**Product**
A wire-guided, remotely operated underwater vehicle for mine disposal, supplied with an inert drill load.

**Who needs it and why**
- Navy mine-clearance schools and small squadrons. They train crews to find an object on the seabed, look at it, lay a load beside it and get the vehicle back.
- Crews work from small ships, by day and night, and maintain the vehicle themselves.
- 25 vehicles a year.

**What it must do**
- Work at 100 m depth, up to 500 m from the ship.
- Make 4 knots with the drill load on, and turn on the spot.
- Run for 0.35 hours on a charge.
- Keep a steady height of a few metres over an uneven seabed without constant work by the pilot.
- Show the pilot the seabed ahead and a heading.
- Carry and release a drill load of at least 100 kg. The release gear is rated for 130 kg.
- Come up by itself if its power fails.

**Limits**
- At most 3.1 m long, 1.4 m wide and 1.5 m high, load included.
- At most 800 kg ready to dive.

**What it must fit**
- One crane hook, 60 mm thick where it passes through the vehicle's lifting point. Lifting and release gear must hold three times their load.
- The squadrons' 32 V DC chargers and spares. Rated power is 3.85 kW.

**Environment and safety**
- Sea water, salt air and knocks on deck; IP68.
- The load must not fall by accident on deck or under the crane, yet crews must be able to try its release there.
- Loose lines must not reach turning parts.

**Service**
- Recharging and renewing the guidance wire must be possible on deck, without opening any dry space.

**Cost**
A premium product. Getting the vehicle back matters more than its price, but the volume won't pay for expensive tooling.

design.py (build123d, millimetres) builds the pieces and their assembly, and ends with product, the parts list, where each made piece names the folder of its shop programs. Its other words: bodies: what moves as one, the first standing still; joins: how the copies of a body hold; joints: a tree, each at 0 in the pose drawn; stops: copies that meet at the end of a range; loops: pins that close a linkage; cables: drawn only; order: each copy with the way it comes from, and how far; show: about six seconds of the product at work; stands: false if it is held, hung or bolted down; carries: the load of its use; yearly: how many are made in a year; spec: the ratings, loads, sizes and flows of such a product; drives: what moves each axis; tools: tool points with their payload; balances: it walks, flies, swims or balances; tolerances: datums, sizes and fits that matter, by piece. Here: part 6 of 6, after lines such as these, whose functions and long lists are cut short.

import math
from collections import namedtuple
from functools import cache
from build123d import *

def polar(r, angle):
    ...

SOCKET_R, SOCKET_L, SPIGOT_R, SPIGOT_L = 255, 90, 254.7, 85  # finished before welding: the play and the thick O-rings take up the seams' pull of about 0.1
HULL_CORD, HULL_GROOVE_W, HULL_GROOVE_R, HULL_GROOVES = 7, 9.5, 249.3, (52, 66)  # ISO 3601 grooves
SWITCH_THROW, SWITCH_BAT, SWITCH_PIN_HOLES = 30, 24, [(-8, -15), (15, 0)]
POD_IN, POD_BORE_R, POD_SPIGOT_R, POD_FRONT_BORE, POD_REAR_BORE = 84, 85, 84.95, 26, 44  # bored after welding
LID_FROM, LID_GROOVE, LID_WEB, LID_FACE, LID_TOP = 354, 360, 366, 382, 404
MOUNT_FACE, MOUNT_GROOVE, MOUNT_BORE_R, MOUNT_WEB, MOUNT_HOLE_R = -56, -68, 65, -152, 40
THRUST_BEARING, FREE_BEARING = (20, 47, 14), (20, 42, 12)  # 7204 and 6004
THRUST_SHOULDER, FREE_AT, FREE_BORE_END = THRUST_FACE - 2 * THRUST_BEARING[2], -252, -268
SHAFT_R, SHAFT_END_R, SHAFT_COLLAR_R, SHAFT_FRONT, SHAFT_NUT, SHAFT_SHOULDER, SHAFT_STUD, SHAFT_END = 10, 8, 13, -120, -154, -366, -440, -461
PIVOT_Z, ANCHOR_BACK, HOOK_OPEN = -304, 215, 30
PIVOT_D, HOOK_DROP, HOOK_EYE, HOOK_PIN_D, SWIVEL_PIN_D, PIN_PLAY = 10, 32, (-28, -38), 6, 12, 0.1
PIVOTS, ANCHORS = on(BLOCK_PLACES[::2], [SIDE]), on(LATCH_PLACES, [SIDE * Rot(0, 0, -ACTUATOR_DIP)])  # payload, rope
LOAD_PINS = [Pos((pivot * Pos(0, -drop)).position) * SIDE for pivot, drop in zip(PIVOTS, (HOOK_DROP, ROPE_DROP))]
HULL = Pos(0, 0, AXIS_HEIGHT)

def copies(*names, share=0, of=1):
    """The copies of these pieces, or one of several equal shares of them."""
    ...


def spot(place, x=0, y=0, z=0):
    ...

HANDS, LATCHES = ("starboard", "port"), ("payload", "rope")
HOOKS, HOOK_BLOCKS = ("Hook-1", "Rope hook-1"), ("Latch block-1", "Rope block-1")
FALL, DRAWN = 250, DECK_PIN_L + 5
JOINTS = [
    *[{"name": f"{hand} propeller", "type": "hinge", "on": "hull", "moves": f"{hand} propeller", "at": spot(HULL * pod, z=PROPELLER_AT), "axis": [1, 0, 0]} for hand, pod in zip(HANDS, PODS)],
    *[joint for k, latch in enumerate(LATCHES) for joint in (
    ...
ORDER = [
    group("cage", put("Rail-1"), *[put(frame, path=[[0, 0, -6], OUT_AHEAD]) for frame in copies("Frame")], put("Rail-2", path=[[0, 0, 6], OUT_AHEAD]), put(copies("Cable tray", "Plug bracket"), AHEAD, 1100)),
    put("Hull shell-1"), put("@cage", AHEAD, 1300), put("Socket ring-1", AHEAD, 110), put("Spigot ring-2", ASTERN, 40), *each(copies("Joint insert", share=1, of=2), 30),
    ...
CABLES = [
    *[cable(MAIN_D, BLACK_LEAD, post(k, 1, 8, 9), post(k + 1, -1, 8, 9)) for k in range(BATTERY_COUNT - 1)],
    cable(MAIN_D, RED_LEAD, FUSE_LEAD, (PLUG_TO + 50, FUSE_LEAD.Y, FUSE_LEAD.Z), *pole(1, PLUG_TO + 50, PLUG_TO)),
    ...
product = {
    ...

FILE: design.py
    "joints": JOINTS,
    "loops": [{"between": [f"{latch} actuator rod", f"{latch} hook"], "at": spot(HULL * pivot, *HOOK_EYE), "axis": [0, 1, 0]} for latch, pivot in zip(LATCHES, PIVOTS)],
    "stops": [{"joint": f"{latch} hook", "at": 0, "between": [HOOKS[k], HOOK_BLOCKS[k]]} for k, latch in enumerate(LATCHES)],
    "drives": [*[{"joint": f"{hand} propeller", "by": copies("Motor stator", "Motor rotor", share=k, of=2), "rated": 10, "peak": 20, "speed": 9000} for k, hand in enumerate(HANDS)],
               # The actuators pull on a lever of 43 mm with the hook shut, and of 23.5 mm with it open; the ratings are those at the short one
               {"joint": "payload hook", "by": ["Payload actuator-1", "Payload actuator rod-1"], "rated": 28, "peak": 37, "speed": 25, "brake": True},  # no brake, but a screw that locks itself
               {"joint": "rope hook", "by": ["Rope actuator-1", "Rope actuator rod-1"], "rated": 28, "peak": 37, "speed": 25}],
    "tools": [{"on": "Hook-1", "at": spot(HULL * LOAD_PINS[0]), "payload_kg": 130}],
    "balances": True,
    "stands": False,  # it swims, or hangs from a crane by its eye
    "carries": [{"on": ["Hook-1"], "newtons": 3830}, {"on": ["Rope hook-1"], "newtons": 2000}],  # three times the payload; a snagged rope
    # Rails: 32 V from four 8 V blocks in series, by a 250 A fuse on the plus post and a 350 A plug to the fuse block; 119 A at most, as each drive is limited to 52 A from the battery; back by the busbar.
    # The fuse block feeds each thruster (125 A) and the driver board (15 A for 9 A), and guards the charging socket (40 A); 12 V 3 A from the converter; 5 V from each board's regulator.
    # Thrusters: one pole of the contactor and one drive each (70 A, 120 A peak), 16 mm2 cores through two penetrators of 150 A, with the cores of tachometer and thermal switch.
    # Main switch: feeds converter, relays and contactor coil, so that turning it off cuts all drives.
    # Stop: two timers on the driver board, with no processor between. One drops the contactor and the latch's arming relay when the wire falls silent, which the console's stop button makes it do;
    # the other lets all outputs fall when the processor stops, so that the rope goes too and the beacon flashes.
    # Driver board: searchlight 3.1 A, flasher, rope latch 2 A and contactor coil on a MOSFET each; payload latch 2 A on two reversing relays, behind an arming relay that closes only below 5 m,
    # or while the deck switch is held: so the payload is loaded, lowered and its release tried on deck.
    # Command board: wire (orders in through a low-pass, amplified video and readings out), camera, compass, depth gauge, deck switch, leak probe, battery voltage, both latches' potentiometers, and each drive's set value and speed.
    "cables": CABLES,
    "tolerances": {"Propeller shaft": {"features": [{"at": [0, SHAFT_R, z], "size": [0, 0.011], "ra": 0.4} for z in (FREE_AT - 6, THRUST_SHOULDER + 7)]},  # k5, which is 0.002 to 0.011 over
                   "Pod tail": {"features": [{"at": [0, d / 2, z], "size": "H7", "ra": 0.8} for d, z in ((THRUST_BEARING[1], THRUST_SHOULDER + 7), (FREE_BEARING[1], FREE_AT - 6))]},
                   "Socket ring": {"features": [{"at": [*polar(SOCKET_R, 30), HULL_GROOVES[1]], "size": "H9", "ra": 1.6}]},
                   "Spigot ring": {"features": [{"at": [*polar(r, 30), z], "size": "h9", "ra": 1.6} for r, z in ((SPIGOT_R, SPIGOT_L - 6), (HULL_GROOVE_R, HULL_GROOVES[1] + 3))]},
                   "Pod tube": {"features": [{"at": [0, POD_BORE_R, z], "size": "H8", "ra": 1.6} for z in (MOUNT_GROOVE, LID_GROOVE)]},
                   "Motor mount": {"features": [{"at": [0, POD_SPIGOT_R, MOUNT_FACE - 4], "size": "h8", "ra": 1.6}]}},
    "order": ORDER,
    "show": [{"move": {"main switch": SWITCH_THROW, "deck pin": DRAWN, "rope pin": DRAWN}, "seconds": 0.7}, {"move": {"starboard propeller": 1080, "port propeller": -1080}, "seconds": 1.3, "steady": True},
             {"light": True, "move": {"starboard propeller": 1620, "port propeller": -540}, "seconds": 1, "steady": True},
             {"move": {"payload hook": HOOK_OPEN}, "seconds": 1.2}, {"move": {"payload drop": FALL}, "seconds": 0.6}, {"move": {"rope hook": HOOK_OPEN}, "seconds": 0.9}, {"move": {"rope drop": FALL}, "seconds": 0.6}],
    "spec": {"size": [2720, 1200, 1300], "grams": 700000, "depth_m": 100, "volts": 32, "watts": 3850, "run_hours": 0.35, "ip": 68, "use": "outdoor, wet"},
}
